# Robot vacuum and mop with self-emptying dock

## Who it is for
Households with hard floors and short carpets that want daily cleaning without handling dust. The robot vacuums and mops in one pass. It then returns to its dock, which charges it and empties its dirt.

## What it must do
- Find its way in unlit rooms, and turn round in narrow gaps between furniture
- Clean up to walls and into corners; stop at stairs
- Drive at 0.3 m/s with 3,000 Pa of suction
- Clean for at least 80 minutes on a charge at full suction
- Cross door sills 20 mm high
- Hold at least 0.25 l of dirt and 100 ml of water in the robot
- Hold at least 2.5 l of dirt in the dock, removed without touching the dust
- Let the user take out the main brush without tools

## Limits
- Robot: at most 110 mm high, and 390 mm wide over its outermost features
- Dock, apart from what lies under the parked robot: 410 mm high, on a floor area of 240 × 240 mm, lid shut, without the cord
- Mass: robot 4.5 kg, robot and dock together 7.5 kg
- Supply: 230 V from a European household socket; 850 W for emptying

## Environment and standards
- Indoor use, with hair, grit, wet floors and knocks against furniture
- Fingers kept from fast-moving parts when the dirt container is out
- IEC 60335-1 and 60335-2-2

## Volume and making
- 30,000 sets a year
- We are a household appliance maker with moulding, presswork, machining, assembly and electrical test. Regular suppliers cover castings, sheet metal, extrusions, springs, rubber, foam, textiles, motors, batteries and electronics.

# The design

## What the limits mean in newtons and watts
At 4.5 kg the robot weighs 44 N, so a drive wheel carries at most 22 N. I take drag on carpet with a wet cloth as 15% of weight, or 6.6 N, still to be tested. On 70 mm tyres that is 0.12 N m per wheel.

Full cleaning draws about 48 W: blower 22, roller 12, wheels 5, side brushes 2, electronics 7. Eighty minutes needs 64 Wh.

## Round, low and nose first

| Choice | Taken | Rejected, and why |
|---|---|---|
| Outline | Round, 340 mm | Square nose of the same width: its corners swing 170 × √2 = 240 mm, so it needs 480 mm to turn |
| Navigation | Laser scanner in a turret | Camera: saves the 18 mm turret but needs light |
| Docking | Nose first, over a tongue | Tail first: shorter duct, but the mop lies on the floor at the tail and would meet the 15.3 mm tongue |
| Main brush | On a hinged deck | Fixed: the 148 mm roller spans the 124 mm tongue and would hit it |
| Dust store | Bag with collar | Open cup: the user meets the dust |

The body is 82 mm high and the turret reaches 100 mm. The battery and board sit in front, the wheels at mid-length, the bin behind and the tank under the tail.

## Wheels that follow the floor
Each wheel sits on a swing arm that is also its gearbox. Three 46:12 stages give 56:1, and 0.3 m/s needs 82 rpm, or 4,600 rpm at a motor that runs 6,500 unloaded. The wheel gets 0.15 N m rated against the 0.12 needed, and 0.6 N m at peak.

To climb a 15 mm edge, a wheel of 35 mm radius lifts its load on a 28.7 mm lever. With all of an estimated 3.7 kg on two wheels, that is 18 N × 28.7 mm = 0.52 N m. At the full 0.6 N m the last mesh carries 0.6/0.0161 = 37 N, about 44 MPa at the pinion root (4 mm face, module 0.7, form factor 0.3). Acetal yields at about 65 MPa, so it stands single peaks; repeated climbs are to be tested. Acetal and nylon alternate at every mesh.

The arm drops 60.9 × sin 25° = 26 mm. A 15 N spring on a 30 mm lug gives 15 × 30/60.9 = 7.4 N at the tyre. The arm turns on its motor tube and on an outer trunnion, with the spring between them.

The caster's fork legs slope at 41° to ride up a sill until the 20 mm wheel takes over.

## A brush deck that lifts for the dock
On the floor, runners hold the roller's axis at 19 mm, so its blades, which reach 20 mm from the axis, press in by 1 mm. On the tongue the deck turns 18.5° and the roller rises 17.6 mm.

A 7.4:1 train turns it at 1,200 rpm. The rated 0.05 N m gives 2.5 N at the blades and takes about 8 W from an 8 W motor. The side brushes give 0.03 N m, or 0.4 N at the bristle tips, and reach 5 mm past the flank. The scanner needs only its own belt motor.

## From floor to bag
Air runs from roller to bin, through a pleated filter in the bin's side, then to the blower and the right-hand louvres. Bars across the blower's eye leave gaps of 5.4 to 6.1 mm.

The caster stands on the centreline, so a single central duct would block it. The tongue therefore forks round a caster lane, with a 12 × 23 mm duct in each prong. Together they pass 552 mm², close to the riser's 616 mm² (28 mm bore). The wheels drop into wells, which line up the ports.

The 850 W fan motor stands below the bag, which keeps 1.1 kg low. I allow for 20 kPa with the inlet blocked, to be tested, so the lid is ribbed. It lifts off, since a push of about 4 N on an open hinged lid would tip the dock; four pairs of magnets hold it down.

## Water
A pump draws from the tank and feeds four outlets through channels of equal length. Magnets squeeze the foam washers at the two water joints.

## What each piece is made of
At 30,000 a year hard tools suit nearly everything. Moulded walls are mostly about 2 mm with 0.55° of draft.

| Pieces | Material | Process |
|---|---|---|
| Chassis | PC-ABS V0, round the battery | Moulded, no slides |
| Shell, top plate, turret cover, bumper and strip, battery door, laser tray, latch cover | ABS | Moulded |
| Pivot caps, bin, bin lid, bumper window | PC | Moulded |
| Gear cases, brush deck | ABS | Moulded, bush seats reamed |
| Gear covers | Acetal at the wheels, PA6 at the deck: they are bearings | Moulded |
| Gears | Acetal and PA6 | Moulded |
| Axles; spacers | Stainless 303; brass tube | Turned; sawn |
| Wheel hubs; tyres | ABS; TPE | Moulded |
| Caster fork, latch, bearing cap; caster wheel, brush hubs | Acetal; PA6 | Moulded |
| Brush guard, roller plugs, blower duct | ABS | Moulded |
| Roller tube, riser | ABS tube | Sawn |
| Roller sleeve; fan mount and gasket; splash cover, filler plug | NBR; EPDM; silicone | Pressed |
| Tank, lid, keys | ABS | Moulded, welded |
| Seals, pads, foam filters; flaps, scraper; cloth; drip foil; duct floor | Foam; NBR; fabric; PET; ABS | Die-cut |
| Dock base, band, bag chamber; column | ABS V0; PC V0, round the mains parts | Moulded |
| Tower shell, dock lid, duct cover; bag inlet | ABS; TPE | Moulded |
| Charging pads; dock contacts; cap disc | Brass; phosphor bronze; aluminium | Stamped |
| Springs | Spring and stainless steel | Coiled |
| Boards | FR4 | Etched and populated |

Bought in, besides other small parts: motors, blower, scanner, battery, pump, sensors, switches, power supply, pleated filter, bags, bushes, pins, magnets and screws.

## Wiring
Most leads plug into the edges of the main board, those of the battery and the charging pads into its underside, and only leads of one kind share a plug. Wheel and deck leads have slack for their swing. Silicone hoses of 4 mm join pump and tank. Fan, beacon, indicator and lid-sensor leads are looped so that they can be plugged in with the tower held 150 mm above its column. A lid sensor holds the fan off while the lid is open.

## Building and servicing
1. Build the wheel modules and brush deck on the bench, then lower them into the chassis.
2. Fit caps, springs, side brush drives, blower, pump, scanner tray, scanner and board.
3. Slide in the bin; fit shell, top plate and bumper.
4. From below, fit battery, door, roller, guard and side brushes; slide on the tank.
5. Build the dock base and the tower apart, then join them.

The guard opens with two finger latches and the roller follows. The duct cover is clear and unscrews, so a clog can be found.

## Against the brief
- **Height and width:** met; 100 of 110 mm, and 350 of 390 mm over the bristles.
- **Dock:** met; 367 of 410 mm high, and 202 mm wide and 207 mm deep with its cord grip, of 240 each.
- **Mass:** estimated at 3.7 kg, and 6.4 kg together; to be weighed.
- **Speed:** met by calculation at 14.4 V (5,900 rpm), not shown to the end of a charge; under load and on carpet, to be tested. At 12 V the motor still runs 6,500 × 12/14.4 = 5,400 rpm unloaded, where one wound for 5,400 would drop to 4,500. Its driver allows 0.72 A for the 0.6 N m, so the 0.12 N m of drag takes 0.14 A of the 1.33 A that it draws stalled at 12 V. That leaves 5,400 × (1 − 0.14/1.33) = 4,800 rpm against the 4,600 needed: 4% over on a guessed drag, less than motors vary, so the supplier must guarantee a minimum speed or wind it faster.
- **Suction:** the blower is rated at 3,000 Pa, with nothing over for filter and leaks; suction at the floor is to be tested, and a shortfall needs a stronger blower.
- **Running time:** 14.4 V × 5.2 Ah = 75 Wh, or 94 minutes at 48 W; to be tested.
- **Sills:** missed. The bumper's underside is at 16.7 mm and its screw heads at 14.9 mm, so I expect just under 15 mm. They and the chassis ahead of the caster must clear 20 mm, and the caster fork's slope must reach as high, to meet the sill first; a wheel then needs 18 N × 31.6 mm = 0.57 of its 0.6 N m, so the climb is to be tested.
- **Dirt in the robot:** about 0.3 l usable; to be tested.
- **Water:** met; about 135 ml against 100.
- **Dock capacity:** met; about 3 l against 2.5, in a collared bag.
- **Unlit rooms, narrow gaps:** scanner and round body provide for both; to be tested.
- **Edges and stairs:** bristles reach past the flank but stop 170 × √2 − 146 − 70 = 24 mm short of a corner, so corners are missed: longer bristles, on drives set further out, must reach it within the 390 mm. Four drop sensors watch the floor ahead and to the front sides, none behind; to be tested. The controller must therefore back up only along the track just driven or out of the dock, and the manual must keep the dock away from stairs, lest the robot fall down one.
- **Main brush without tools:** met; two finger latches free it.
- **Supply:** met; 230 V, but the fan motor takes all 850 W, so charging must pause while it runs.
- **Finger safety:** missed. With the bin out, a finger can reach the turning roller through the deck's 16 mm mouth; a bin switch must stop it.
- **Standards; hair, grit, wet floors and knocks:** to be tested.
- **Volume:** the processes suit 30,000 a year; not costed.

Weak spots I accept:
- The deck follows a hollow only 2.6 mm deep.
- With the tank off, the lighter wheel carries about 10 N, little more than its spring force.

Two I don't accept. The tunnel clears the tongue by 1.2 mm, against which tyre squash, wear and warp must be added up before release. And I don't know how small a push at the tower's rim tips the dock. A tipping test there must show how much ballast the base needs; the brief leaves 1.1 kg. Neither the ballast nor the changes for sills, corners and fingers are in the model below yet, and all hold up its release.

design.py (build123d, millimetres) builds the pieces and their assembly, and ends with product, the parts list, where each made piece names the folder of its shop programs. Its other words: bodies: what moves as one, the first standing still; joins: how the copies of a body hold; joints: a tree, each at 0 in the pose drawn; stops: copies that meet at the end of a range; couples: gears, screws, belts and cables; rolls: how it runs on the floor; springs: their two ends; cables: drawn only; order: each copy with the way it comes from, and how far; show: about six seconds of the product at work; along: threaded on before the wire is fixed; bends: pressed aside as the other moves; yearly: how many are made in a year; spec: the ratings, loads, sizes and flows of such a product; drives: what moves each axis. Part 1 of 4:

FILE: design.py
"""Round laser-guided robot vacuum and mop, standing nose first in its self-emptying dock.

The origin lies on the floor under the robot's centre; +y points to its nose and the dock, +x to its right.
"""
import math

from build123d import *


# Moulding and screws
WALL, RIB, DRAFT = 2, 2.4, 0.55
SCREW, PILOT, CLEAR, BOSS = 2.9, 2.3, 3.3, 6.6
SMALL, SMALL_PILOT, SMALL_CLEAR, SMALL_BOSS = 2.2, 1.75, 2.5, 5

# Robot, outside
R, HEIGHT, TOP, CROWN = 170, 100, 82, 7
SILL, BELT, LINTEL = 22, 26, 68
PLATE_R, PLATE_Z, SEAM, BAY_HALF = 154, TOP - 2.5, 1, 128
TURRET, TURRET_D, BAND_Z, CAP_D, CAP_T = (0, 8), 70, 91, 65, 0.5
SLOT_Y, SLOT_Z = (-84, -58), [36.5 + 5.5 * k for k in range(5)]
LOUVRE_Y, EXHAUST_Y, LOUVRE_Z = (-103, -22), (-86, -58), [35.5 + 5.5 * k for k in range(7)]
SWITCH_X, SWITCH_Y, SWITCH_Z = 168.8, -9.5, 37
LATCH_W, LATCH_Z, LATCH_TRAVEL = 32, 48, 3
TANK_R, TANK_TOP, CLOTH_T, CLOTH_FREE, KEY_ANGLE, KEY_Z = 166, 21.5, 2, 3, -15.5, 12

# Chassis
FLOOR, LEDGE, DECKING, CEILING = 12, 19, SILL + WALL, PLATE_Z - 2.5
BELLY, TUNNEL_HALF = 16.5, 63.5  # the tunnel under the robot, in which the dock's tongue guides it
DISH_R, RIM_R, RIM_TOP = 149, 163.5, 72
STEP_Y, HORN_X, HORN_Y = -43, 146, -20
CHIMNEYS_LOW, CHIMNEYS_HIGH, CHIMNEY_TOP = [(80, 85)], [(83, -51), (79, -134)], 68
BATTERY, BATTERY_PLAY, BATTERY_Y, BATTERY_ROOF = (134, 37, 37), 2.4, 74.5, 57
DOOR_SCREW, DOOR_SEAT, LEAD_POCKET = (75.5, 71), BELLY + 5, (20, 46, 90, 108)
BOARD_Z, BOARD_T, SPLASH_TOP, BOARD_HOLES = 63.5, 1.6, 76.5, [(52, 76), (52, 114)]
BOARD_OUTLINE = [(-70, 62), (70, 62), (70, 122), (46, 146), (-46, 146), (-70, 122)]
TRAY_Z, TRAY_HOLES, TRAY_HAT, LASER_Z, LASER_PCD = 61, [(30, 56), (52, -38.5)], 66, 71, 82
CASTER, CASTER_D, TRAIL, FORK_Z, CASTER_ROOF, CASTER_TOP = (0, 127), 20, 7.5, BELLY, 28, 54
FORK_FOOT, FORK_COLLAR = 3.5, 4.6
PAD, PAD_SIZE, PAD_T, PAD_TAB = (30, 126), (14, 14), 0.4, (5, 5.5)
DROP_SENSORS, SENSOR_SEAT = [(146, 70), (146, 110), (149.5, 35.5), (149.5, 144.5)], 24
BRUSH, BRUSH_Z, BRUSH_R, BRUSH_EARS, BRUSH_SEAT, BRUSH_TURN = (105, 102), 8, 70, [(11, 17.5), (11, -17.5)], 30, 170
TUFT_R, TUFT_KNEE, TUFT_ANGLES = (13, 24), 56, (0, 120, 240)
BLOWER, BLOWER_Z, BLOWER_EARS, DUCT_X, DUCT_H = (102, -84), 46, (36, 60), (-33.85, 20), 20.1
EYE_D, EYE_BAR, EYE_BAR_PITCH = 27, 1.4, 6.75
PUMP, PUMP_SEAT, NIPPLES, MAGNET = (-104, -70), 31, [(-84, -110), (-98, -110)], (92, -124)
SPEAKER_ANGLE, SPEAKER_R, SPEAKER_Z = 205, 155, 47.5

BUMP, STRIP_Z, STRIP_R, STRIP_ANGLES, GUIDE_PEG = 3, 16.7, 164.8, (12, 60, 120, 168), (158.4, 14)
BUMP_COIL = (6, 0.4, 10, 28)  # outside, wire, coils, free length
BUMP_SPRING, BUMP_SPRING_Y, BUMP_SWITCH, BUMP_SWITCH_Z = (20, 42), (145, 164), (40, 150), 36
WINDOW_HALF, WINDOW_Z, WALL_SENSOR = 45, (60, 74), (22, 44)

# Wheel modules
WHEEL_D, WHEEL_W, RIM_D, TREAD_Z, CASE_X, ARM_DROP, WELL_TOP = 70, 18, 60, 9.75, 122, 25, 51
MODULE, PINION, GEAR, FACE, CLUSTER_H, SHIFT, BACKLASH = 0.7, 12, 46, 4, 8.7, 0.3, 0.1
STAGE = MODULE * (PINION + GEAR) / 2
AXLE_Z, ARM, CASE_H, GEAR_Z, PIN_Z = WHEEL_D / 2, 3 * STAGE, 16.5, (2.6, 7.1, 11.7), 0.8
AXLE_D, AXLE_SEAT, AXLE_PIVOT, AXLE_L, AXLE_CHAMFER, AXLE_END = 5.95, 5.45, 4.95, 34, 0.4, -16
AXLE_STEPS, AXLE_KNURLS = (11.8, 27.7, 31.7), [(1, 10.5), (28.2, 31.7)]
BUSH_D, BUSH_Z, HUB_BORE, HUB_H, SPACER = 10, (-4, 6), 5.4, 14.8, (7, 0.4, 5.5)
CASE_SCREWS = [(STAGE / 2, 17.6), (STAGE / 2, -17.6), (53.5, 15.6), (53.5, -15.6)]
TUBE_D, TUBE_L, LUG, SADDLES, CAP_HOLES = 29.2, 24, 30, (99, 118.8), [(97.7, 42), (104, 81)]
TRUNNION_D, TRUNNION_BORE, TRUNNION_END, TRUNNION_PLAY = 7, 4, CASE_H + 7, 0.2
HOOD_X, HOOD_Y, HOOD_TOP = (99.4, 124.4), (-42, 36), 73.5
DROP_SWITCH, SPRING_X, SPRING_Z, SPRING_POST, WHEEL_COIL = (110, 43.5), CASE_X + CASE_H + 1, AXLE_Z + LUG, -46.5, (8, 1, 70, 83)
SPRING_Y = (SPRING_POST - 2.6, ARM - 1.5)

# Brush deck about the roller's axis, level when it works
DECK_PIVOT, DECK_ARM, DECK_FLOAT, DECK_SPARE, DECK_DROP = (-36, 50), (-50.5, 31), 18.5, 1, 3
ROLLER_D, ROLLER_X, CORE_D, SLEEVE_BORE, SHROUD_R, DECK_X, DECK_FOOT = 40, (-75, 73), 20, 19.5, 22.5, (-85, 80), -12.5
DUCT_HALF, RAMP, MOUTH_TOP, MOUTH_Z, PIVOT_X = 31, ((-21.6, -11.3), (-57.65, 15.2)), (-57.45, 33), 42, 38
SOLE, RUNNER_X, RUNNER_W, SCRAPER, SCRAPER_W, SCRAPER_ANGLE = -19, (78.1, -81.1), 2.8, (-20.5, -11.5), 11.2, 42
GUARD_HOOK, GUARD_ARM, GUARD_BARB = (72.2, 76.2), (52, 77), -7
ROLLER_GEAR, ROLLER_PINION, ROLLER_SHAFT, ROLLER_JOURNAL, ROLLER_BUSH, TRAIN_ANGLE, TRAIN_H = 40, 18, 2.3, 9.85, 12, 152.5, 12
IDLER = MODULE * (ROLLER_GEAR + ROLLER_PINION) / 2
TRAIN = IDLER + MODULE * (ROLLER_GEAR + PINION) / 2
TRAIN_SCREWS = [(IDLER / 2, -15.4), (31, 15), (31, -15)]

# Bin and tank, inside
BIN_HALF, BIN_Y, BIN_FLOOR, BIN_TOP = 66, (-148, -46.5), BELT, 64
PORT, PORT_W, CHUTE_Z, FILTER_X, FILTER_Y = (34, -64), 20, 18.3, (47, 58), (-145, -61)
OUTLET_Z, LATCH_Y, LATCH_SCREW, BIN_CATCH, LID_Z = (29, 41.5), -162, (26, -156), (22, 56), BIN_TOP + 1
BIN_MAGNET, BIN_MAGNET_Z = (42, -154.2), 63
WATER_Y, WING_X, FILLER, VENT, LATCH_COIL = -100, 72, (0, -132), (45, -130), (5.5, 0.5, 12, 28)
KEY_R, KEY_BARB, KEEPER, TANK_LEDGE, DIRECTOR = 159.3, 2.7, (156.9, 158.5, 17.6), (90, 98), 0.3
NOSE_SLOPE, MIDDLE_NOSE, WING_NOSE, HORN_NOSE = 42, (WATER_Y - 2, 15), (STEP_Y - 5.5, FLOOR + WALL + 0.2), (HORN_Y - 1.5, 12)
DRIP_W, DRIP_DEEP, DRIP_Y, DRIP_R, DRIP_FORK, DRIP_SPREAD, FOIL_T = 3, 0.8, -125, (146, 152.5), 26, 16, 0.3

# Dock about the tower's axis
TOWER_Y, TOWER_R, TOWER_H, TOWER_SEAM, COLUMN_TOP = 272, 100, 367, 161, 105
RECESS_W, RECESS_Z, LAMP_D, LAMP_Z = 34, (355.5, 362), 3, 122
# Dock, inside and behind
HOME = -TOWER_Y  # where the docked robot's centre lies
BASE_Z, PLINTH, TONGUE_Z, SKIN, TONGUE_HALF, TONGUE_TIP, CREST = 0.3, 10.3, 15.3, 1.5, 62, HOME - 114, HOME - 84
LANE_MOUTH, LANE_NECK, LANE_HALF, LANE_END, DUCT_SIDE, DUCT_TURN, DOCK_PORT = 27, 17, 23, HOME + 150, 37, HOME + 189, 26
WELL_X, WELL_HALF, CHOCK_TOP = (103, 122.5), 11.3, 4.2
COVER_SCREWS, COVER_SEAT = [(34, HOME - 87), (30, HOME + 5), (30, HOME + 85)], 4
RISER, RISER_D, RISER_TOP, FAN, CUP_R, CUP_Z, FAN_CAP_R = (0, -64), 32, 312, (0, 12), 50, 44, 55
GROMMETS = [(-24, -13, CUP_Z), (56, -36, COLUMN_TOP)]
BASE_POSTS, BAND_POSTS, FEET = [(60, 60), (68, -56)], [(76, 24), (76, -24)], [(82, -22), (40, 78)]
SUPPLY, SUPPLY_HOLES, DOCK_BOARD, DOCK_BOARD_SIZE, DOCK_BOARD_Z = (0, 34), (34.95, 22.25), (0, -19), (132, 46), 17
DOCK_BOARD_HOLES = [(62, 19), (62, -19)]
CONTACT_W, CONTACT_T, CONTACT_EYE, CONTACT_SCREW, CONTACT_Z = 8, 0.5, 5, HOME + 174, 7
CONTACT_RUNS, CONTACT_BENDS, CONTACT_SLOT = (10, 43.7, 18, 9), (12, -34, 22), (HOME + 108, HOME + 152)
BUCKET_R, BUCKET_Z, BUCKET_TOP, INLET_Z, INLET_D, BEACON, CORD_Z = 89.5, TOWER_SEAM + WALL, 361.3, 330, 28, (13, -86.5), 24
LID_T, LID_MAGNET, LID_CATCH, BEACON_Z = 3.2, (95, 0), (-70, -110, 70, 110), 79


# ---- Sketches and features that all pieces share ----

def polar(radius, angle, centre=(0, 0)):
    return centre[0] + radius * math.cos(math.radians(angle)), centre[1] + radius * math.sin(math.radians(angle))


def sides(*points):
    """Each point on the right, then on the left."""
    return [(s * x, y) for x, y in points for s in (1, -1)]


def poly(*corners):
    """A polygon; a corner's third number is its radius."""
    with BuildSketch(mode=Mode.PRIVATE) as sketch:
        Polygon(*[corner[:2] for corner in corners], align=None)
        for corner in corners:
            if len(corner) > 2 and corner[2]:
                fillet(sketch.vertices().sort_by_distance((*corner[:2], 0))[0], corner[2])
    return sketch.sketch


def rect(x0, x1, y0, y1, r=0):
    return poly((x0, y0, r), (x1, y0, r), (x1, y1, r), (x0, y1, r))


def oblong(width, depth, at=(0, 0), r=0):
    return rect(at[0] - width / 2, at[0] + width / 2, at[1] - depth / 2, at[1] + depth / 2, r)


def discs(d, *centres):
    with BuildSketch(mode=Mode.PRIVATE) as sketch:
        with Locations(*(centres or [(0, 0)])):
            Circle(d / 2)
    return sketch.sketch


def ring(outer, inner, *centres):
    return discs(outer, *centres) - discs(inner, *centres)


def hull(*circles):
    """The taut outline round circles (x, radius) that stand in a row."""
    leans = [math.degrees(math.acos((a[1] - b[1]) / (b[0] - a[0]))) for a, b in zip(circles, circles[1:])]
    with BuildSketch(mode=Mode.PRIVATE) as sketch:
        with BuildLine():
            for (x, r), start, end in zip(circles, [180, *leans], [*leans, 0]):
                CenterArc((x, 0), r, start, end - start)
            for a, b, lean in zip(circles, circles[1:], leans):
                Line(polar(a[1], lean, (a[0], 0)), polar(b[1], lean, (b[0], 0)))
            mirror(about=Plane.XZ)
        make_face()
    return sketch.sketch


def merged(*shapes):
    with BuildSketch(mode=Mode.PRIVATE) as sketch:
        for shape in shapes:
            add(shape)
    return sketch.sketch


def both(shape):
    """A sketch and its mirror image on the left."""
    return merged(shape, shape.mirror(Plane.YZ))


def symmetric(*right):
    """A polygon from the corners of its right half."""
    return poly(*right, *[(-corner[0], *corner[1:]) for corner in right[::-1]])


def grown(shape, by):
    return offset(shape, by, kind=Kind.INTERSECTION, mode=Mode.PRIVATE) if by else shape


def bow(radius, start, end, width):
    """A round-ended slot along an arc about the origin."""
    with BuildSketch(mode=Mode.PRIVATE) as sketch:
        with BuildLine(mode=Mode.PRIVATE):
            arc = CenterArc((0, 0), radius, start, end - start)
        SlotArc(arc, width)
    return sketch.sketch


def around(shape, *angles, centre=(0, 0)):
    return merged(*[Pos(*centre) * Rot(Z=angle) * shape for angle in angles])


def prism(shape, z0, z1, taper=DRAFT, on=Plane.XY):
    """A sketch extruded from z0 to z1 of a plane; beyond 3 mm it narrows by the draft."""
    base, way = on.offset(z0), on.z_dir * math.copysign(1, z1 - z0)
    solids = [Solid.extrude(face, way * abs(z1 - z0)) for face in (base.location * shape).faces()]
    if taper and abs(z1 - z0) > 3.01:
        solids = [s.draft([f for f in s.faces() if abs(f.normal_at().dot(way)) < 0.5], Plane(base.origin, z_dir=way), taper) for s in solids]
    return solids


def pad(shape, z0, z1, taper=DRAFT, on=Plane.XY, mode=Mode.ADD):
    add(prism(shape, z0, z1, taper, on), mode=mode)


def pocket(shape, z0, z1, taper=DRAFT, on=Plane.XY):
    pad(shape, z0, z1, taper, on, Mode.SUBTRACT)


def holes(d, centres, z0, z1, on=Plane.XY):
    pocket(discs(d, *centres), z0, z1, 0, on)


def turned(*profile, at=(0, 0), mode=Mode.ADD):
    """Revolves a profile of (radius, z) about an upright axis; the seam lies toward the nose."""
    plane = Plane((*at, 0), x_dir=(0, 1, 0), z_dir=(1, 0, 0))
    return revolve(plane.location * poly(*profile), Axis((*at, 0), (0, 0, 1)), mode=mode)


def bosses(centres, z0, z1, d=BOSS, pilot=PILOT, depth=8.5):
    """Screw bosses with a pilot hole of 0.8 d from their free end."""
    pad(discs(d, *centres), z0, z1)
    pocket(discs(pilot, *centres), z1, z1 - math.copysign(depth, z1 - z0))


def small_bosses(centres, z0, z1, depth=5.5):
    bosses(centres, z0, z1, SMALL_BOSS, SMALL_PILOT, depth)


def posts(centres, underside, top, d=7.4, depth=8.5):
    """Tall screw bosses, cored from below."""
    bosses(centres, underside + 1, top, d, depth=depth)
    pocket(discs(d - 3.2, *centres), underside, top - depth - 1.5)


def chimneys(centres, underside, top):
    """Hollow towers through which a screw is driven from below."""
    pad(discs(11, *centres), underside + 1, top)
    pocket(discs(7.6, *centres), underside, top - WALL)
    holes(CLEAR, centres, top - WALL, top)


def drafted_across(profile, x0, x1, foot, height):
    """A profile in (y, z) between two end faces that lean in from its foot."""
    with BuildPart(mode=Mode.PRIVATE) as part:
        pad(profile, x0, x1, 0, SIDE)
        pad(rect(x0, x1, -R, R), foot, foot + height, mode=Mode.INTERSECT)
    return part.part


def teeth(count, shift, half_step=False):
    """Involute spur teeth, 20 degrees, with one tooth (or gap) on +x."""
    pitch, pressure = MODULE * count / 2, math.radians(20)
    base, tip, root = pitch * math.cos(pressure), pitch + MODULE * (1 + shift), pitch - MODULE * (1.25 - shift)
    thick = MODULE * (math.pi / 2 + 2 * shift * math.tan(pressure)) - BACKLASH / 2

    def half(r):
        roll = math.acos(min(base / r, 1))
        return math.degrees(thick / (2 * pitch) + math.tan(pressure) - pressure - math.tan(roll) + roll)

    start, step, edges = max(base, root), 360 / count, []
    for k in range(count):
        mid = step * (k + half_step / 2)
        for s in (-1, 1):
            edges.append(Edge.make_three_point_arc(*[polar(r, mid + s * half(r)) for r in (start, (2 * start + tip) / 3, tip)]))
            if root < start:
                edges.append(Edge.make_line(polar(root, mid + s * half(root)), polar(start, mid + s * half(start))))
        edges.append(Edge.make_line(polar(tip, mid - half(tip)), polar(tip, mid + half(tip))))
        edges.append(Edge.make_line(polar(root, mid + half(root)), polar(root, mid + step - half(root))))
    return Face(Wire(edges))


# Planes for features that run along x (sketch: y, z) and along y (sketch: x, z; depth runs toward the tail)
SIDE, TAIL = Plane.YZ, Plane.XZ
CHIMNEYS = sides(*CHIMNEYS_LOW, *CHIMNEYS_HIGH)
LASER_HOLES = [polar(LASER_PCD / 2, a, TURRET) for a in range(0, 360, 90)]
STRIP_HOLES = [polar(STRIP_R, a) for a in STRIP_ANGLES]
SENSOR_HOLES = [polar(r - 8, a) for r, a in DROP_SENSORS]
BRUSH_HOLES = sides(*[polar(math.hypot(u, v), BRUSH_TURN + math.degrees(math.atan2(v, u)), BRUSH) for u, v in BRUSH_EARS])
BLOWER_HOLES = [polar(BLOWER_EARS[0], BLOWER_EARS[1] + a, BLOWER) for a in (0, 180)]
PUMP_HOLES = [(PUMP[0] + dx, PUMP[1]) for dx in (-11, 11)]
KEY_ANGLES = (KEY_ANGLE, 180 - KEY_ANGLE)


def switch_pins(at, d=1.9):
    return discs(d, (at[0] - 3.25, at[1]), (at[0] + 3.25, at[1]))


def tray_outline(inset=0):
    """The low front part of the chassis; the tank fills the rest."""
    x, y, horn = HORN_X - inset, STEP_Y + inset, HORN_Y + inset
    return poly((-x, y), (x, y), (x, horn), (R, horn), (R, R), (-R, R), (-R, horn), (-x, horn))


def tunnel_outline(grow=0):
    """Flared at the nose, to lead the robot onto the tongue."""
    x = TUNNEL_HALF + grow
    return symmetric((x, STEP_Y - 1), (x, 112), (x + 11, 160))


def battery_bay(grow=0):
    """The pack's room, with a pocket ahead of it for its lead and plug."""
    x0, x1, y0, y1 = LEAD_POCKET
    pack = oblong(BATTERY[0] + BATTERY_PLAY + 2 * grow, BATTERY[1] + BATTERY_PLAY + 2 * grow, (0, BATTERY_Y), 0.8 + grow)
    return merged(pack, rect(x0 - grow, x1 + grow, y0, y1 + grow, 2 + grow))


def door_outline(play=0):
    return merged(battery_bay(-play / 2), discs(11 - play, *sides(DOOR_SCREW)),
                  oblong(2 * DOOR_SCREW[0], 8 - play, (0, DOOR_SCREW[1])))


# ---- Robot: chassis and covers ----

def wheel_wells():
    return prism(both(merged(rect(101, 143.6, -40.4, 44), rect(121.3, 143.6, 40, 68.5))), WELL_TOP, FLOOR - 1)


def sensor_wells():
    return prism(merged(*[around(oblong(8.5, 16.5, (r, 0)), a) for r, a in DROP_SENSORS]), DECKING, FLOOR)


def ledge_windows():
    return prism(both(rect(TANK_LEDGE[0] - 0.3, TANK_LEDGE[1] + 0.3, STEP_Y - 4.8, STEP_Y + 0.3)), DECKING, FLOOR + WALL)


def make_chassis():
    inside = FLOOR + 1
    rest_y, rest_z = deck_point(*polar(IDLER, TRAIN_ANGLE), -DECK_DROP)
    seat, rise = (TRUNNION_D + TRUNNION_PLAY) / 2, WELL_TOP - AXLE_Z
    trunnion_slot = Pos(ARM, AXLE_Z) * merged(symmetric((seat, 0), (seat + 0.3, rise)), discs(2 * seat))
    with BuildPart() as chassis:
        turned((0, FLOOR), (RIM_R, FLOOR), (RIM_R, DECKING), (0, DECKING))
        pad(tray_outline(), DECKING, FLOOR, mode=Mode.INTERSECT)
        with BuildPart(mode=Mode.SUBTRACT):
            turned((0, FLOOR + WALL), (DISH_R - 1, FLOOR + WALL), (DISH_R + 3, LEDGE + WALL), (R, LEDGE + WALL), (R, DECKING), (0, DECKING))
            pad(tray_outline(WALL), DECKING, FLOOR, mode=Mode.INTERSECT)
        pad(tunnel_outline(WALL) & tray_outline(1) & discs(2 * DISH_R + 6), inside, BELLY + WALL)
        pad(discs(2 * TANK_R) - tray_outline(1), SILL, DECKING)  # rear platform, between bin and tank
        with BuildPart():  # inner wall behind the bumper
            turned((RIM_R - RIB, LEDGE + 1), (RIM_R, LEDGE + 1), (RIM_R - 0.5, RIM_TOP), (RIM_R - 1.9, RIM_TOP))
            pad(rect(-R, R, 70.5, R), LEDGE, RIM_TOP, mode=Mode.INTERSECT)
            pocket(oblong(176, 80, (0, R)), RIM_TOP, 33)
        # wheel wells, pivot saddles, trunnion slots and spring posts
        pad(both(merged(rect(99, 145.6, -42.4, 46), rect(143.2, 145.6, 45, 73))), inside, WELL_TOP)
        pad(both(merged(*[rect(x, x + RIB, 45, 79) for x in SADDLES])), inside, AXLE_Z)
        add(wheel_wells(), mode=Mode.SUBTRACT)
        for s in (1, -1):
            pocket(discs(TUBE_D + 0.3, (ARM, AXLE_Z)), s * CASE_X, s * (CASE_X - TUBE_L), on=SIDE)
            pocket(trunnion_slot, s * (CASE_X + CASE_H), s * (CASE_X + TRUNNION_END + 1), 0, SIDE)
        pad(both(rect(SPRING_X - 3, SPRING_X + 3, SPRING_POST, -41.4)), DECKING - 1, WELL_TOP - 1)
        posts(sides((SPRING_X, SPRING_POST)), SILL, SPRING_Z - 0.6, depth=9)
        pad(ring(4.2, PILOT, *sides((SPRING_X, SPRING_POST))), SPRING_Z - 0.6, SPRING_Z + 0.6)
        posts(sides(*CAP_HOLES), FLOOR, WELL_TOP)
        # battery box, open below
        pad(battery_bay(2.2), inside, BATTERY_ROOF + 1.8)
        pad(discs(15, *sides(DOOR_SCREW)), inside, DOOR_SEAT + WALL)
        pad(discs(BOSS, *sides(DOOR_SCREW)), DOOR_SEAT, DOOR_SEAT + 10)
        pocket(battery_bay(), FLOOR, BATTERY_ROOF)
        pocket(door_outline(), FLOOR, DOOR_SEAT)
        pocket(discs(PILOT, *sides(DOOR_SCREW)), DOOR_SEAT, DOOR_SEAT + 8.5)
        pocket(oblong(20, 12, PACK_SOCKET, 1), BATTERY_ROOF, BATTERY_ROOF + WALL)
        bosses(sides(BOARD_HOLES[0]), BATTERY_ROOF + 1, BOARD_Z, depth=5.5)
        bosses(sides(TRAY_HOLES[0]), BATTERY_ROOF + 1, TRAY_HAT, depth=8)
        posts(sides(BOARD_HOLES[1]), FLOOR, BOARD_Z)
        posts(sides(TRAY_HOLES[1]), FLOOR, TRAY_Z)
        # brush deck: opening, with room for fingers at the guard's latches and for drawing the roller out; lower stop; pivot ribs
        pocket(merged(rect(-91, 90, -20, 51.5, 2), rect(-DUCT_HALF - 1.5, DUCT_HALF + 1.5, -30, 0, 2), rect(78.5, 96.3, -22, 36, 2), rect(90, 99.2, 5, 23),
                      both(rect(71, 85, 40, 61, 2)), rect(-93.4, -80, 2, 38, 2)), FLOOR, BELLY + WALL)
        pad(rect(96.5, 100, rest_y - 1.2, rest_y + 1.2), inside, rest_z - 2.5)
        pad(both(rect(PIVOT_X, PIVOT_X + RIB, STEP_Y + 1, DECK_PIVOT[0] + 6)), inside, DECK_PIVOT[1] + 2.7)
        pocket(poly((-2.65, 0), (2.65, 0), (2.9, 3), (-2.9, 3)).moved(Pos(*DECK_PIVOT)) + discs(5.3, DECK_PIVOT), -42, 42, 0, SIDE)
        # nose: caster well, pad seats, bumper spring seats and switch pedestals
        turned((0, inside), (23.2, inside), (22.9, CASTER_ROOF + WALL, 2), (5.8, CASTER_ROOF + WALL), (5.5, CASTER_TOP), (0, CASTER_TOP), at=CASTER)
        pad(both(rect(BUMP_SPRING[0] - 5.4, BUMP_SPRING[0] + 5.4, BUMP_SPRING_Y[0] - 2, 153) - rect(BUMP_SPRING[0] - 3.3, BUMP_SPRING[0] + 3.3, BUMP_SPRING_Y[0] - 0.3, 160)), inside, 47)
        pad(both(oblong(12, 3, BUMP_SWITCH)), inside, BUMP_SWITCH_Z)
        pad(both(switch_pins(BUMP_SWITCH)), BUMP_SWITCH_Z, BUMP_SWITCH_Z + 5, 0)
        turned((0, FLOOR), (21.2, FLOOR), (20.9, CASTER_ROOF), (3.72, CASTER_ROOF), (3.46, CASTER_TOP), (0, CASTER_TOP), at=CASTER, mode=Mode.SUBTRACT)
        pocket(both(oblong(PAD_SIZE[0] + 0.4, PAD_SIZE[1] + 1.6, PAD, 1)), BELLY, BELLY + PAD_T)
        pocket(both(merged(*[oblong(5.6, 1.6, (PAD[0], PAD[1] + s * PAD_SIZE[1] / 2)) for s in (1, -1)])), BELLY + PAD_T, BELLY + WALL)
        # side brush drives and drop sensors
        posts(BRUSH_HOLES, FLOOR, BRUSH_SEAT, BOSS)
        pad(discs(16.4, *sides(BRUSH)), inside, LEDGE + WALL)
        pocket(discs(12.6, *sides(BRUSH)), FLOOR, LEDGE + WALL)
        small_bosses(SENSOR_HOLES, inside, SENSOR_SEAT)
        add(sensor_wells(), mode=Mode.SUBTRACT)
        turned((DISH_R, FLOOR), (DISH_R + 4, LEDGE), (R, LEDGE), (R, FLOOR), mode=Mode.SUBTRACT)  # climbing bevel
        pocket(both(oblong(4.6, 4 + BUMP - 0.4, (GUIDE_PEG[0], GUIDE_PEG[1] - BUMP / 2), 1.5)), LEDGE, LEDGE + WALL)
        pocket(merged(*[rect(x - 3.5, x + 3.5, y - 3.5 - BUMP, y + 10, 3) for x, y in STRIP_HOLES]), 40, LEDGE)
        # bin bay with its emptying chutes
        pad(both(rect(BIN_HALF + 0.2, BIN_HALF + 2.6, -151, STEP_Y + 1)), DECKING - 1, BIN_TOP - 4)
        pocket(rect(BIN_HALF - 1, BIN_HALF + 4, BLOWER[1] - 22.5, BLOWER[1] + 22.5), BIN_TOP, DECKING)
        pad(both(oblong(PORT_W + 14, PORT_W + 16, PORT, 4)), SILL + 1, CHUTE_Z)
        pocket(both(oblong(PORT_W + 10, PORT_W + 12, PORT, 2)), CHUTE_Z, DECKING)
        # blower, pump, speaker and tank fittings
        posts(BLOWER_HOLES, SILL, BLOWER_Z)
        pad(rect(BLOWER[0] + DUCT_X[1] + 0.1, BLOWER[0] + DUCT_X[1] + 2, BLOWER[1] - 12, BLOWER[1] + 12), DECKING - 1, 36)
        pad(oblong(2, 28, (BLOWER[0] + 12, BLOWER[1])), DECKING - 1, DECKING + WALL + 0.4)  # the duct's tail lies on this rib
        small_bosses(PUMP_HOLES, DECKING - 1, PUMP_SEAT, 6.5)
        pad(discs(3.4, *NIPPLES), DECKING - 1, DECKING + 6)  # for 2 x 4 silicone hose
        holes(1.6, NIPPLES, SILL, DECKING + 6)
        pad(around(rect(SPEAKER_R - 2.2, SPEAKER_R + 0.2, -11, 11), SPEAKER_ANGLE), DECKING - 1, SPEAKER_Z + 10)
        pad(around(rect(SPEAKER_R - 1, SPEAKER_R + 5.5, -1, 1), SPEAKER_ANGLE), DECKING - 1, SPEAKER_Z - 14)
        pad(discs(13.4, *sides(MAGNET)), DECKING - 0.5, DECKING + 2.5)
        holes(10.1, sides(MAGNET), SILL, SILL + 3)
        pad(both(poly((KEEPER[0], -36), (KEEPER[1], -36.5), (KEEPER[1], -39.5), (KEEPER[0], -39.5))), SILL, KEEPER[2])  # the tank's keys catch ahead of these
        pad(both(rect(*TANK_LEDGE, STEP_Y - 4.5, STEP_Y + 1)), FLOOR, FLOOR + WALL)  # and its wings slide onto these
        # bulkheads, rear wall and ribs
        pad(both(rect(BIN_HALF + 1, 100, STEP_Y + 0.3, STEP_Y + 2.4)), inside, WELL_TOP - 3)
        pad(rect(-100, -35, -23, -20.9), inside, WELL_TOP - 3)
        with BuildPart():
            turned((RIM_R - 0.3, DECKING - 1), (TANK_R - 0.4, DECKING - 1), (TANK_R - 0.85, LINTEL), (RIM_R + 0.15, LINTEL))
            pad(merged(rect(BIN_HALF + 1, 106, -R, -100), rect(-140, -BIN_HALF - 1, -R, -88)), DECKING - 1, LINTEL, mode=Mode.INTERSECT)
        pad(both(merged(*[rect(BIN_HALF + 1.5, x - 4, y - 0.9, y + 0.9) for x, y in CHIMNEYS_HIGH])), DECKING - 1, 50)
        pad(both(merged(*[rect(69, x - 4, y - 0.9, y + 0.9) for x, y in CHIMNEYS_LOW], rect(BOARD_HOLES[1][0] - 0.9, BOARD_HOLES[1][0] + 0.9, 95.5, BOARD_HOLES[1][1] - 2.8))), inside, 40)
        pad(oblong(1.6, 10, (0, 100.3)), inside, FLOOR + 12)
        pad(merged(rect(-113, -BIN_HALF - 1.5, -118.7, -117.3), rect(-86, -BIN_HALF - 1.5, -85.7, -84.3), rect(-122.7, -121.3, -109.5, -52.5)), DECKING - 1, DECKING + 4.5)
        chimneys(sides(*CHIMNEYS_LOW), FLOOR, CHIMNEY_TOP)
        chimneys(sides(*CHIMNEYS_HIGH), SILL, CHIMNEY_TOP)
        pad(merged(rect(-139, -70, -53, -51.4), rect(-136, -134.4, -92, -52)) - discs(9, *CHIMNEYS), DECKING - 1, DECKING + 5)  # drip fence round the pump
        add(ledge_windows(), mode=Mode.SUBTRACT)
        pocket(tunnel_outline(), FLOOR, BELLY)
    return chassis.part


def rim_profile(foot, lip_r, lip_z):
    """The section of the robot's side wall, from its foot round the crown to the inner edge of its rim."""
    return [(R - 2.3, foot), (R - 1.4, foot), (R, BELT, 0), (R - 1, TOP, CROWN), (lip_r, TOP), (lip_r, lip_z), (R - 3.2, lip_z, CROWN - 2.2)]


def bay_opening():
    return prism(rect(-BAY_HALF - 0.7, BAY_HALF + 0.7, -R - 10, -90), SILL, LINTEL + 0.2)


def nose_opening():
    return prism(rect(-R - 2, R + 2, SEAM - 0.7, 2 * R), SILL, TOP)


def make_shell():
    with BuildPart() as shell:
        turned(*rim_profile(SILL, PLATE_R + 0.3, PLATE_Z - 0.2))
        add(nose_opening(), mode=Mode.SUBTRACT)
        pad(merged(discs(2 * PLATE_R + 5), discs(320) & rect(-R, R, SEAM, R)), CEILING, PLATE_Z)
        add(bay_opening(), mode=Mode.SUBTRACT)
        pocket(merged(discs(TURRET_D + 3, TURRET), around(oblong(LASER_PCD + 8, 8, r=3), 0, 90, centre=TURRET)), CEILING, TOP, 0)
        holes(4.2, sides((100, 0)), CEILING, TOP)  # for the top plate's pegs
        pocket(merged(*[rect(*SLOT_Y, z - 0.75, z + 0.75) for z in SLOT_Z]), -R - 1, -135, 0, SIDE)  # speaker slots
        with BuildPart(mode=Mode.SUBTRACT):  # exhaust louvres
            pad(merged(*[rect(*LOUVRE_Y, z - 0.7, z + 0.7) for z in LOUVRE_Z]), R + 1, 125, 0, SIDE)
            turned((0, BELT), (R - 1, BELT), (R - 2, TOP), (0, TOP), mode=Mode.SUBTRACT)
        pocket(merged(*[rect(*EXHAUST_Y, z - 0.7, z + 0.7) for z in LOUVRE_Z]), R + 1, 130, 0, SIDE)
        pocket(oblong(15.4, 10.9, (SWITCH_Y, SWITCH_Z)), R + 1, SWITCH_X, on=SIDE)
        pocket(oblong(13.5, 8.5, (SWITCH_Y, SWITCH_Z)), SWITCH_X, SWITCH_X - 3, on=SIDE)
        bosses(CHIMNEYS, PLATE_Z - 0.1, CHIMNEY_TOP, depth=9)
        pad(both(rect(39.2, 40.8, -148, -52)), CEILING + 1, LID_Z + WALL + 0.3)  # rails over the bin
        pad(rect(-0.8, 0.8, 146.5, 159), CEILING + 1, BOARD_Z)  # parts the views of the two dock receivers
        ribs = [ring(2 * 144.7, 2 * 143.3) - rect(-74, 74, 0, R) - rect(100, R, -95, -48), both(rect(91.3, 92.7, -44, 110.8)), rect(-92.7, -91.3, -110.8, 0), both(rect(92, 132.7, 55.3, 56.7)),
                *[rect(-half, half, y - 0.7, y + 0.7) for y, half in ((-50, 64), (-75, 64), (-100, 64), (-122, 76.4))]]
        pad(merged(*ribs), CEILING + 1, CEILING - 3)  # stiffeners
    return shell.part


def make_top_plate():
    with BuildPart() as plate:
        turned((0, PLATE_Z), (PLATE_R, PLATE_Z), (PLATE_R, TOP, 0.4), (0, TOP))
        turned((TURRET_D / 2, TOP - 1), (TURRET_D / 2 + 5, TOP - 1), (TURRET_D / 2 + 5, TOP), (TURRET_D / 2 + 2.2, TOP + 1), (TURRET_D / 2, TOP + 1), at=TURRET)
        pocket(discs(TURRET_D + 1.5, TURRET), TOP + 1, PLATE_Z)
        pad(discs(4, *sides((100, 0))), PLATE_Z, CEILING)
    return plate.part


def make_turret_cover():
    r, foot, quarters = TURRET_D / 2, LASER_Z + WALL, range(0, 360, 90)
    with BuildPart() as cover:
        turned((0, HEIGHT - CAP_T), (CAP_D / 2 + 0.1, HEIGHT - CAP_T), (CAP_D / 2 + 0.1, HEIGHT), (r - 0.2, HEIGHT, 1.6), (r, BAND_Z), (r - 2.2, BAND_Z), (r - 2.4, HEIGHT - 2.5, 1), (0, HEIGHT - 2.5))
        with BuildPart():
            turned((r - 3, foot), (r + 0.2, foot), (r, BAND_Z), (r - 1, BAND_Z + 1), (r - 1, HEIGHT - 2), (r - 3.25, HEIGHT - 2))
            pad(around(rect(r - 4, r + 2, -1.5, 1.5), *quarters), HEIGHT - 2, foot, mode=Mode.INTERSECT)
        pad(around(merged(rect(r - 1.5, LASER_PCD / 2, -1.1, 1.1), discs(7.6, (LASER_PCD / 2, 0))), *quarters), foot, foot + WALL)
        holes(CLEAR, [polar(LASER_PCD / 2, a) for a in quarters], foot, foot + WALL)
    return cover.part


def make_cap_disc():
    with BuildPart() as disc:
        pad(discs(CAP_D), 0, CAP_T)
    return disc.part


def make_bumper():
    foot = STRIP_Z + WALL
    with BuildPart() as bumper:
        turned(*rim_profile(foot, PLATE_R + BUMP + 0.4, TOP - 1.75))
        pocket(rect(-R - 1, R + 1, -R - 1, SEAM + BUMP), foot, TOP, 0)
        pad(merged(*[around(merged(discs(SMALL_BOSS, (STRIP_R, 0)), rect(STRIP_R, R - 2, -1.4, 1.4)), a) for a in STRIP_ANGLES]), foot + 7, foot)
        holes(SMALL_PILOT, STRIP_HOLES, foot, foot + 5.5)
        pad(discs(7, *sides(BUMP_SPRING)), -166.9, -BUMP_SPRING_Y[1], on=TAIL)
        pad(discs(4.2, *sides(BUMP_SPRING)), -BUMP_SPRING_Y[1], -BUMP_SPRING_Y[1] + 7, on=TAIL)
        pad(both(oblong(2, 5, (BUMP_SWITCH[0] + 4, BUMP_SWITCH_Z + 2.9))), -162.6, -BUMP_SWITCH[1] - 9.2, on=TAIL)  # fingers on the switches
        pocket(rect(-WINDOW_HALF, WINDOW_HALF, *WINDOW_Z, 3), -155, -R - 1, 0, TAIL)
        pocket(oblong(16, 8, WALL_SENSOR, 3), 160, R + 1, 0, SIDE)
    return bumper.part


def make_bumper_window():  # lets the dock's beacon through
    with BuildPart() as window:
        turned((R - 2.7, WINDOW_Z[0] - 1), (R - 0.6, WINDOW_Z[0] - 1), (R - 0.85, WINDOW_Z[1] + 1), (R - 2.95, WINDOW_Z[1] + 1))
        pad(rect(-WINDOW_HALF + 0.05, WINDOW_HALF - 0.05, WINDOW_Z[0] + 0.05, WINDOW_Z[1] - 0.05, 3), -155, -R, 0, TAIL, Mode.INTERSECT)
    return window.part


def make_bumper_strip():
    with BuildPart() as strip:
        pad(ring(2 * R - 3, 313) & rect(-R, R, SEAM + BUMP, R), STRIP_Z, STRIP_Z + WALL)
        pad(discs(3.6, *sides(GUIDE_PEG)), STRIP_Z + WALL, STRIP_Z + WALL + 3)
        holes(SMALL_CLEAR, STRIP_HOLES, STRIP_Z, STRIP_Z + WALL)
    return strip.part


def make_battery_door():
    with BuildPart() as door:
        pad(door_outline(0.8), BELLY, BELLY + WALL)
        pad(discs(10, *sides(DOOR_SCREW)), BELLY + 1, DOOR_SEAT)
        pocket(discs(7, *sides(DOOR_SCREW)), BELLY, DOOR_SEAT - WALL)
        holes(CLEAR, sides(DOOR_SCREW), BELLY, DOOR_SEAT)
    return door.part


def make_laser_tray():
    """Bridges the brush deck: carries the scanner, shuts the deck's pivots and stops its rise."""
    shroud_top = deck_point(0, 0, DECK_FLOAT + DECK_SPARE)
    with BuildPart() as tray:
        pad(poly((-58, -43, 4), (58, -43, 4), (58, -28, 4), (47, -15, 4), (47, 30, 4), (36, 57, 4), (-36, 57, 4), (-47, 30, 4), (-47, -15, 4), (-58, -28, 4)), TRAY_Z, TRAY_Z + WALL)
        bosses(LASER_HOLES, TRAY_Z + 1, LASER_Z, depth=LASER_Z - TRAY_Z)
        pad(both(rect(PIVOT_X, PIVOT_X + RIB, DECK_PIVOT[0] - 6, DECK_PIVOT[0] + 6)), TRAY_Z + 1, DECK_PIVOT[1] + 2.7)
        pad(oblong(60, 2, (0, shroud_top[0])), TRAY_Z + 1, shroud_top[1] + SHROUD_R + 0.2)
        pad(discs(11, *sides(TRAY_HOLES[0])), TRAY_Z, TRAY_HAT + WALL)  # hats over the bosses on the battery box
        pocket(discs(BOSS + 0.5, *sides(TRAY_HOLES[0])), TRAY_Z, TRAY_HAT)
        holes(CLEAR, sides(*TRAY_HOLES), TRAY_Z, TRAY_HAT + WALL)
        holes(27, [polar(42, 235, TURRET)], TRAY_Z, TRAY_Z + WALL)
    return tray.part


def make_main_board():
    with BuildPart() as board:
        pad(poly(*BOARD_OUTLINE), 0, BOARD_T)
        holes(3.2, sides(*BOARD_HOLES), 0, BOARD_T)
    return board.part


def make_splash_cover():
    """Keeps spilt water off the board; its four sockets push over the screw heads."""
    outline, top = offset(poly(*BOARD_OUTLINE), -1), SPLASH_TOP - BOARD_Z - BOARD_T
    with BuildPart() as cover:
        pad(outline, top - 4, top, 0)
        pocket(offset(outline, -1.2, mode=Mode.PRIVATE), top - 4, top - 1.2, 0)
        pad(ring(8, 5.2, *sides(*BOARD_HOLES)), top - 1, 0, 0)
    return cover.part


def make_charging_pad():
    (width, length), (tab, high), bend = PAD_SIZE, PAD_TAB, PAD_T
    half = length / 2 + PAD_T / 2
    with BuildPart() as plate:
        pad(poly((-half, 0, 2 * bend), (half, 0, 2 * bend), (half, high), (half - PAD_T, high), (half - PAD_T, PAD_T, bend), (-half + PAD_T, PAD_T, bend), (-half + PAD_T, high), (-half, high)), -tab / 2, tab / 2, 0, SIDE)
        pad(oblong(width, length - 2, r=1), 0, PAD_T)
    return plate.part


# ---- Wheel module: z along the axle, x toward the pivot, the case's inner face on z = 0 ----

def case_outline(grow=0):
    return hull((0, 17.3 + grow), (2 * STAGE, 17.3 + grow), (ARM, TUBE_D / 2 - WALL + grow))


def make_right_gear_case(reamed=True):
    with BuildPart() as case:
        pad(merged(case_outline(WALL), discs(SMALL_BOSS + 0.4, *CASE_SCREWS)), 0, CASE_H, 0.8)
        pocket(case_outline(0.2) - discs(SMALL_BOSS, *CASE_SCREWS), CASE_H, WALL, 0.8)
        pocket(discs(SMALL_PILOT, *CASE_SCREWS), CASE_H, CASE_H - 6)
        pocket(discs(2.6, *CASE_SCREWS), 0, CASE_H - 7.5)
        pad(discs(TUBE_D, (ARM, 0)), 0, -TUBE_L)  # motor tube, also the arm's journal
        pad(rect(ARM - 1.2, ARM + 2.2, 13, 25), 0, -18)  # stop fin
        pocket(discs(25.2, (ARM, 0)), -TUBE_L, 0)
        holes(6.5, [(ARM, 0)], 0, WALL)
        holes(3.2, [(ARM, 8.5), (ARM, -8.5)], 0, WALL)
        pad(discs(14), 0, BUSH_Z[0])
        pad(discs(14), WALL, GEAR_Z[1] - 0.3)
        pocket(discs(BUSH_D if reamed else BUSH_D - 0.4), BUSH_Z[0], GEAR_Z[1], 0 if reamed else DRAFT)
        for k in (0, 1):
            pad(discs(6, ((2 - k) * STAGE, 0)), WALL, GEAR_Z[k] - 0.2)
        holes(1.97, [(STAGE, 0), (2 * STAGE, 0)], PIN_Z, CASE_H)
    return case.part


def make_right_gear_cover():
    with BuildPart() as cover:
        lug = poly((ARM - 10, 10), (ARM + 6, 10), (ARM + 4, LUG + 4, 3), (ARM - 4, LUG + 4, 3), (ARM - 4, 22))
        pad(merged(case_outline(WALL), discs(SMALL_BOSS + 0.4, *CASE_SCREWS), lug), CASE_H, CASE_H + WALL)
        pad(discs(5.5, (2 * STAGE, 0)), CASE_H, GEAR_Z[0] + 8.9)
        pad(merged(discs(5.5, (STAGE, 0)), discs(10)), CASE_H, GEAR_Z[1] + 8.9)
        pad(ring(10, TRUNNION_BORE, (ARM, 0)), CASE_H + WALL, CASE_H + 4.7)  # thrust ring
        pad(ring(TRUNNION_D, TRUNNION_BORE, (ARM, 0)), CASE_H + 4.7, TRUNNION_END)  # trunnion: it takes the spring's pull into the well's outer wall
        pad(discs(5, (STAGE, 0), (2 * STAGE, 0)), CASE_H + WALL, CASE_H + WALL + 1.7)
        holes(2.05, [(STAGE, 0), (2 * STAGE, 0)], 0, PIN_Z + 18.2)
        holes(AXLE_PIVOT + 0.2, [(0, 0)], 0, CASE_H + WALL)
        holes(SMALL_CLEAR, [*CASE_SCREWS, (ARM - 1, LUG)], CASE_H, CASE_H + WALL)
    return cover.part


def make_left_gear_case(reamed=True):
    with BuildPart() as case:
        mirror(make_right_gear_case(reamed), Plane.XZ)
    return case.part


def make_left_gear_cover():
    with BuildPart() as cover:
        mirror(make_right_gear_cover(), Plane.XZ)
    return cover.part


def gear_web(count, hub):
    pad(teeth(count, -SHIFT), 0, FACE, 0)
    pocket(ring(MODULE * count - 6.5, hub), 0, WALL)


def make_pinion(bore=1.96):
    with BuildPart() as pinion:
        pad(teeth(PINION, SHIFT, True), 0, FACE + 0.6, 0)
        holes(bore, [(0, 0)], 0, FACE + 0.6)
    return pinion.part


def make_cluster_gear(large=GEAR, small=PINION):
    with BuildPart() as gear:
        gear_web(large, 6.5)
        pad(teeth(small, SHIFT, True), FACE, CLUSTER_H, 0)
        holes(2.15, [(0, 0)], 0, CLUSTER_H)
        if small > PINION:
            pocket(ring(MODULE * small - 3.8, 5.2), CLUSTER_H, CLUSTER_H - 3)
    return gear.part


def make_axle_gear():
    with BuildPart() as gear:
        gear_web(GEAR, 11)
        holes(HUB_BORE, [(0, 0)], 0, FACE)
    return gear.part


def make_axle():
    """The knurled seats of hub and gear are stepped down, so that their crests (5.75) pass the 6 mm bush; both are pressed up to a shoulder."""
    r, seat, pivot, c, (hub, gear, end) = AXLE_D / 2, AXLE_SEAT / 2, AXLE_PIVOT / 2, AXLE_CHAMFER, AXLE_STEPS
    with BuildPart() as axle:
        turned((0, 0), (seat - c, 0), (seat, c), (seat, hub), (r, hub), (r, gear), (seat, gear), (seat, end), (pivot, end), (pivot, AXLE_L - c), (pivot - c, AXLE_L), (0, AXLE_L))
    return axle.part


def make_axle_spacer():
    d, wall, length = SPACER
    with BuildPart() as spacer:
        pad(ring(d, d - 2 * wall), 0, length, 0)
    return spacer.part


def make_wheel_hub(drilled=True):
    r = RIM_D / 2
    with BuildPart() as hub:
        turned((0, 0), (r + 1.5, 0), (r + 1.5, 1.5), (r, 1.5), (r - 0.2, WHEEL_W), (r - 1.9, WHEEL_W), (r - 2.2, WALL), (5.6, WALL), (5.4, HUB_H), (0, HUB_H))
        pad(around(rect(5, r - 1.5, -0.75, 0.75), *range(0, 360, 60)), 1, 12)
        turned((0, HUB_H - 0.5), (2.3, HUB_H - 0.5), (2.8, HUB_H), (0, HUB_H), mode=Mode.SUBTRACT)
        pocket(discs(HUB_BORE if drilled else HUB_BORE - 0.4), HUB_H, 0, 0 if drilled else DRAFT)
    return hub.part


def make_tyre():
    r, lugs = WHEEL_D / 2, 20
    with BuildPart() as tyre:
        pad(ring(WHEEL_D - 3.6, RIM_D - 1.5), 1.5, WHEEL_W, 0)
        for z, first in ((1.5, 0), (WHEEL_W, 9)):
            pad(around(rect(r - 3, r + 1, -3.4, 3.4), *[first + k * 360 / lugs for k in range(lugs)]) & discs(WHEEL_D), TREAD_Z, z, 0)
    return tyre.part


def over_gear_case():
    return prism(rect(CASE_X - 0.6, CASE_X + 6, -38, 40), WELL_TOP, WELL_TOP + 5)


def make_right_pivot_cap():
    """Hoods the wheel and shuts the arm's journal; the ends of its window stop the fin."""
    rear = ARM - (WELL_TOP + WALL - AXLE_Z) * math.tan(math.radians(ARM_DROP)) - 1.2 / math.cos(math.radians(ARM_DROP))
    with BuildPart() as cap:
        pad(poly((92.5, 35, 4), (121.2, 35), (121.2, 78, 4), (108, 85.5, 4), (98, 85.5, 4), (96.5, 50, 4), (92.5, 46, 2)), WELL_TOP, WELL_TOP + WALL)
        for inset, mode in ((0, Mode.ADD), (1.8, Mode.SUBTRACT)):
            (x0, x1), (y0, y1), top = HOOD_X, HOOD_Y, HOOD_TOP - inset
            hood = poly((y0 + inset, WELL_TOP), (y1 - inset, WELL_TOP), (y1 - inset - 1, top, 18 - inset), (y0 + inset + 1, top, 18 - inset))
            add(drafted_across(hood, x0 + inset, x1 - inset, WELL_TOP, 30), mode=mode)
        add(over_gear_case(), mode=Mode.SUBTRACT)
        pad(merged(*[rect(x, x + RIB - 0.2, 46.2, 76.5) for x in SADDLES]), WELL_TOP + 1, AXLE_Z + 7)
        pocket(discs(TUBE_D + 0.3, (ARM, AXLE_Z)), CASE_X, CASE_X - TUBE_L, on=SIDE)
        pocket(rect(103.4, CASE_X, rear, ARM + 2.2), AXLE_Z, WELL_TOP + WALL, 0)
        pad(switch_pins(DROP_SWITCH), WELL_TOP + WALL, WELL_TOP + WALL + 5, 0)
        pad(merged(rect(98.5, 121, 74.5, 76.1), rect(98.5, 100.1, 47, 76.1)), WELL_TOP + 1, WELL_TOP + WALL + 6)  # ribs, against creep under the robot's weight
        holes(CLEAR, CAP_HOLES, WELL_TOP, WELL_TOP + WALL)
    return cap.part


def make_left_pivot_cap():
    with BuildPart() as cap:
        mirror(make_right_pivot_cap(), Plane.YZ)
    return cap.part


# ---- Brush deck: the origin on the roller's axis ----

def deck_point(y, z, lift=DECK_FLOAT):
    """Where a point of the deck lies in the robot when the deck is lifted by that angle."""
    dy, dz = y - DECK_ARM[0], z - DECK_ARM[1]
    return polar(math.hypot(dy, dz), math.degrees(math.atan2(dz, dy)) + lift, DECK_PIVOT)


TRAIN_PLANE = Plane((DECK_X[1], 0, 0), x_dir=(0, *polar(1, TRAIN_ANGLE)), z_dir=(1, 0, 0))
RAMP_PLANE = Plane((0, *RAMP[0]), x_dir=(1, 0, 0), z_dir=(0, RAMP[0][1] - RAMP[1][1], RAMP[1][0] - RAMP[0][0]))  # y runs up the duct, z down
GUARD_Z, ARM_Y, SKID = DECK_FOOT - WALL, (-SHROUD_R - 4.9, -SHROUD_R - 2.9), ((16, SOLE), (35, -8))
SCRAPER_EDGE = polar(3.8, -SCRAPER_ANGLE, SCRAPER)


def train_outline(grow=0):
    return hull((0, 15.2 + grow), (IDLER, 15.2 + grow), (TRAIN, 13 + grow))


def arch(r):
    return poly((-r - 0.3, DECK_FOOT), (r + 0.3, DECK_FOOT), (r, r, r - 0.3), (-r, r, r - 0.3))


def gear_side():
    """The room of the gear case, whose back is drafted from the deck's foot."""
    x, slope = DECK_X[1] - 0.22, math.tan(math.radians(DRAFT))
    return prism(poly((x + 10 * slope, DECK_FOOT - 10), (x + 60, DECK_FOOT - 10), (x + 60, DECK_FOOT + 50), (x + 50 * slope, DECK_FOOT + 50), (x, DECK_FOOT)), -30, 56, 0, TAIL)

def cap_seat():
    return prism(rect(DECK_X[0] - 1, DECK_X[0] + 4, -6.25, 6.25), DECK_FOOT, 6)


def make_brush_deck(reamed=True):
    (x0, x1), (foot, low), high, inner = DECK_X, RAMP, MOUTH_TOP, SHROUD_R - WALL
    tip = GUARD_ARM[1]
    with BuildPart() as deck:
        pad(merged(train_outline(WALL), discs(SMALL_BOSS + 0.4, *TRAIN_SCREWS)), -0.4, TRAIN_H, on=TRAIN_PLANE)
        add(gear_side(), mode=Mode.INTERSECT)
        pad(discs(4.6, (TRAIN, -8)), 0, 1, on=TRAIN_PLANE)  # levels the motor
        add(drafted_across(arch(SHROUD_R), x0, x1 + 1, DECK_FOOT, 50))
        add(drafted_across(poly((0, foot[1]), (0, SHROUD_R), high, low, foot), -DUCT_HALF, DUCT_HALF, DECK_FOOT, 50))
        pad(discs(5, DECK_ARM), -PIVOT_X - 3, PIVOT_X + 3, 0, SIDE)  # trunnions
        pad(discs(6.4, DECK_ARM), -PIVOT_X + 0.1, PIVOT_X - 0.1, 0, SIDE)
        pad(both(rect(*GUARD_HOOK, SHROUD_R - 1, SHROUD_R + 1.8)), DECK_FOOT, DECK_FOOT + WALL)  # ledges for the guard's hooks
        pad(both(merged(rect(tip + 0.5, tip + 2.3, ARM_Y[0] - 1, 1 - SHROUD_R), rect(tip - 4, tip + 2.3, ARM_Y[0] - 2.2, ARM_Y[0] - 0.2))), DECK_FOOT, GUARD_BARB - 0.1)  # keepers for its latches
        add(drafted_across(arch(inner), x0 + WALL, x1 - 1, DECK_FOOT, 50), mode=Mode.SUBTRACT)
        add(drafted_across(poly((0, DECK_FOOT), (0, inner), (low[0] - 1, high[1] - 1.4), (low[0] - 1, DECK_FOOT)), WALL - DUCT_HALF, DUCT_HALF - WALL, DECK_FOOT, 50), mode=Mode.SUBTRACT)
        add(cap_seat(), mode=Mode.SUBTRACT)
        pocket(train_outline(0.2) - discs(SMALL_BOSS, *TRAIN_SCREWS), TRAIN_H, WALL, on=TRAIN_PLANE)
        pad(discs(6, (IDLER, 0)), WALL, GEAR_Z[0] - 0.2, on=TRAIN_PLANE)
        holes(SMALL_PILOT, TRAIN_SCREWS, TRAIN_H, TRAIN_H - 6, TRAIN_PLANE)
        holes(10.2, [(TRAIN, 0)], -3, WALL, TRAIN_PLANE)
        holes(ROLLER_BUSH if reamed else ROLLER_BUSH - 0.4, [(0, 0)], -3, WALL, TRAIN_PLANE)
        holes(2.8, [(TRAIN, 8), (TRAIN, -8)], -1, WALL, TRAIN_PLANE)
        holes(1.97, [(IDLER, 0)], 0, TRAIN_H, TRAIN_PLANE)
    return deck.part


def make_duct_floor():
    """Its tongue lies between the shroud's walls, behind the scraper."""
    length = math.dist(*RAMP)
    with BuildPart() as floor:
        pad(symmetric((DUCT_HALF - 2.3, 0), (DUCT_HALF - 2.3, 3.2), (DUCT_HALF, 3.2), (DUCT_HALF, length - 0.8)), 0, 1.5)
    return floor.part


def make_deck_gear_cover():
    with BuildPart() as cover:
        pad(merged(train_outline(WALL), discs(SMALL_BOSS + 0.4, *TRAIN_SCREWS)), TRAIN_H, TRAIN_H + WALL)
        pad(discs(9), TRAIN_H + WALL, TRAIN_H + 6.4)
        pad(merged(discs(5.5, (IDLER, 0)), discs(9)), TRAIN_H, GEAR_Z[0] + 8.9)
        holes(5.2, [(0, 0)], 0, TRAIN_H + 5)
        pad(discs(5, (IDLER, 0)), TRAIN_H + WALL, TRAIN_H + 6.6, 0)  # rests on the chassis when the robot is lifted
        holes(2.05, [(IDLER, 0)], 0, TRAIN_H + 4.2)
        holes(SMALL_CLEAR, TRAIN_SCREWS, TRAIN_H, TRAIN_H + WALL)
    return cover.part


def make_roller_gear():
    with BuildPart() as gear:
        gear_web(ROLLER_GEAR, ROLLER_JOURNAL)
        pad(discs(ROLLER_JOURNAL), 0, -GEAR_Z[1] - 2)  # 9.75 where it enters the 10 mm bush
        pad(discs(5), FACE, FACE + 5)
        pocket(oblong(5.3, 5.3), -GEAR_Z[1] - 2, 0)  # square drive
        holes(2, [(0, 0)], 0, FACE + 5)
    return gear.part


def latch_barbs(*profile):
    return [drafted_across(poly(*profile), s * (GUARD_ARM[1] - 2) - 2, s * (GUARD_ARM[1] - 2) + 2, DECK_FOOT, 20) for s in (1, -1)]


def scraper_seat():
    return prism(poly(SCRAPER, SCRAPER_EDGE, (SCRAPER_EDGE[0], DECK_FOOT)), ROLLER_X[0] - 4, ROLLER_X[1] + 3, 0, SIDE)


def make_brush_guard():
    """Hooks over the deck in front and latches behind: press both finger pads, and it swings down and comes off."""
    (x0, x1), z, edge, (back, face), (root, tip) = DECK_X, GUARD_Z, SHROUD_R + 1, ARM_Y, GUARD_ARM
    with BuildPart() as guard:
        pad(poly((-edge, z), (edge - 2.5, z), (edge, DECK_FOOT - 0.6), (edge, DECK_FOOT), (-edge, DECK_FOOT)), x0 - 5, x1 - 0.5, 0, SIDE)
        for s in (1, -1):
            pad(poly((edge - 3, z), (edge + 1.2, z), (edge + 3.2, DECK_FOOT - 0.6), (edge + 3.2, DECK_FOOT), (edge - 3, DECK_FOOT)), s * (GUARD_HOOK[0] - 2), s * (x1 - 0.5), 0, SIDE)
        pocket(merged(rect(ROLLER_X[0] - 4, ROLLER_X[1] + 3, SCRAPER_EDGE[0], 16), both(rect(GUARD_HOOK[0] - 0.2, GUARD_HOOK[1] + 0.2, SHROUD_R + 0.2, edge + 1.1))), z, DECK_FOOT)
        add(scraper_seat(), mode=Mode.SUBTRACT)
        hook = [(edge + 1.1, DECK_FOOT), (edge + 3.1, DECK_FOOT), (edge + 3, -8.4), (edge - 0.5, -8.4), (edge - 0.5, DECK_FOOT + WALL + 0.1), (edge + 1.1, DECK_FOOT + WALL + 0.1)]
        for s in (1, -1):
            add(drafted_across(poly(*hook), *sorted(s * x for x in GUARD_HOOK), DECK_FOOT, 20))
            pad(poly((1 - edge, z), (-edge, z), (back, DECK_FOOT - 0.4), (back, DECK_FOOT), (1 - edge, DECK_FOOT)), s * root, s * (root + 3), 0, SIDE)
        arm = merged(rect(root, tip, back, face), rect(root, root + 3, back, 0.3 - edge), *[rect(x, x + 1.4, back - 0.8, face) for x in (tip - 14, tip - 11, tip - 8)])
        pad(both(arm), DECK_FOOT, GUARD_BARB + 3.5)
        add(latch_barbs((back + 0.5, GUARD_BARB), (back - 1, GUARD_BARB), (back - 1, GUARD_BARB + 0.6), (back + 0.5, GUARD_BARB + 3.5)))
        for x in RUNNER_X:  # runners carry the deck on the floor, lower than its gear case, and lift it over a threshold
            add(drafted_across(poly((-20, z + 1), (-12, SOLE), SKID[0], (edge + 3.7, DECK_FOOT), (edge - 3, DECK_FOOT), (edge - 3, z + 1)), x - RUNNER_W / 2, x + RUNNER_W / 2, DECK_FOOT, -10))
            add(drafted_across(poly((edge - 0.2, DECK_FOOT), (edge + 3.7, DECK_FOOT), SKID[1], (SKID[1][0], -6.8), (edge, -6.8)), x - RUNNER_W / 2, x + RUNNER_W / 2, DECK_FOOT, 10))
        pad(rect(x0, x0 + WALL, -3, 3), DECK_FOOT, -6)  # holds the bearing cap up
        pad(rect(x0 - 5, x0 - 3, -7, 7), DECK_FOOT, 3)  # and in
    return guard.part


def make_scraper():
    """A rubber lip behind the roller that closes the gap to the floor."""
    with BuildPart() as lip:
        pad(rect(ROLLER_X[0] - 3.7, ROLLER_X[1] + 2.7, 0, SCRAPER_W), 0, 1)
    return lip.part


def make_roller_tube():
    with BuildPart() as tube:
        pad(ring(CORE_D, CORE_D - 2 * WALL), *ROLLER_X, 0)
    return tube.part
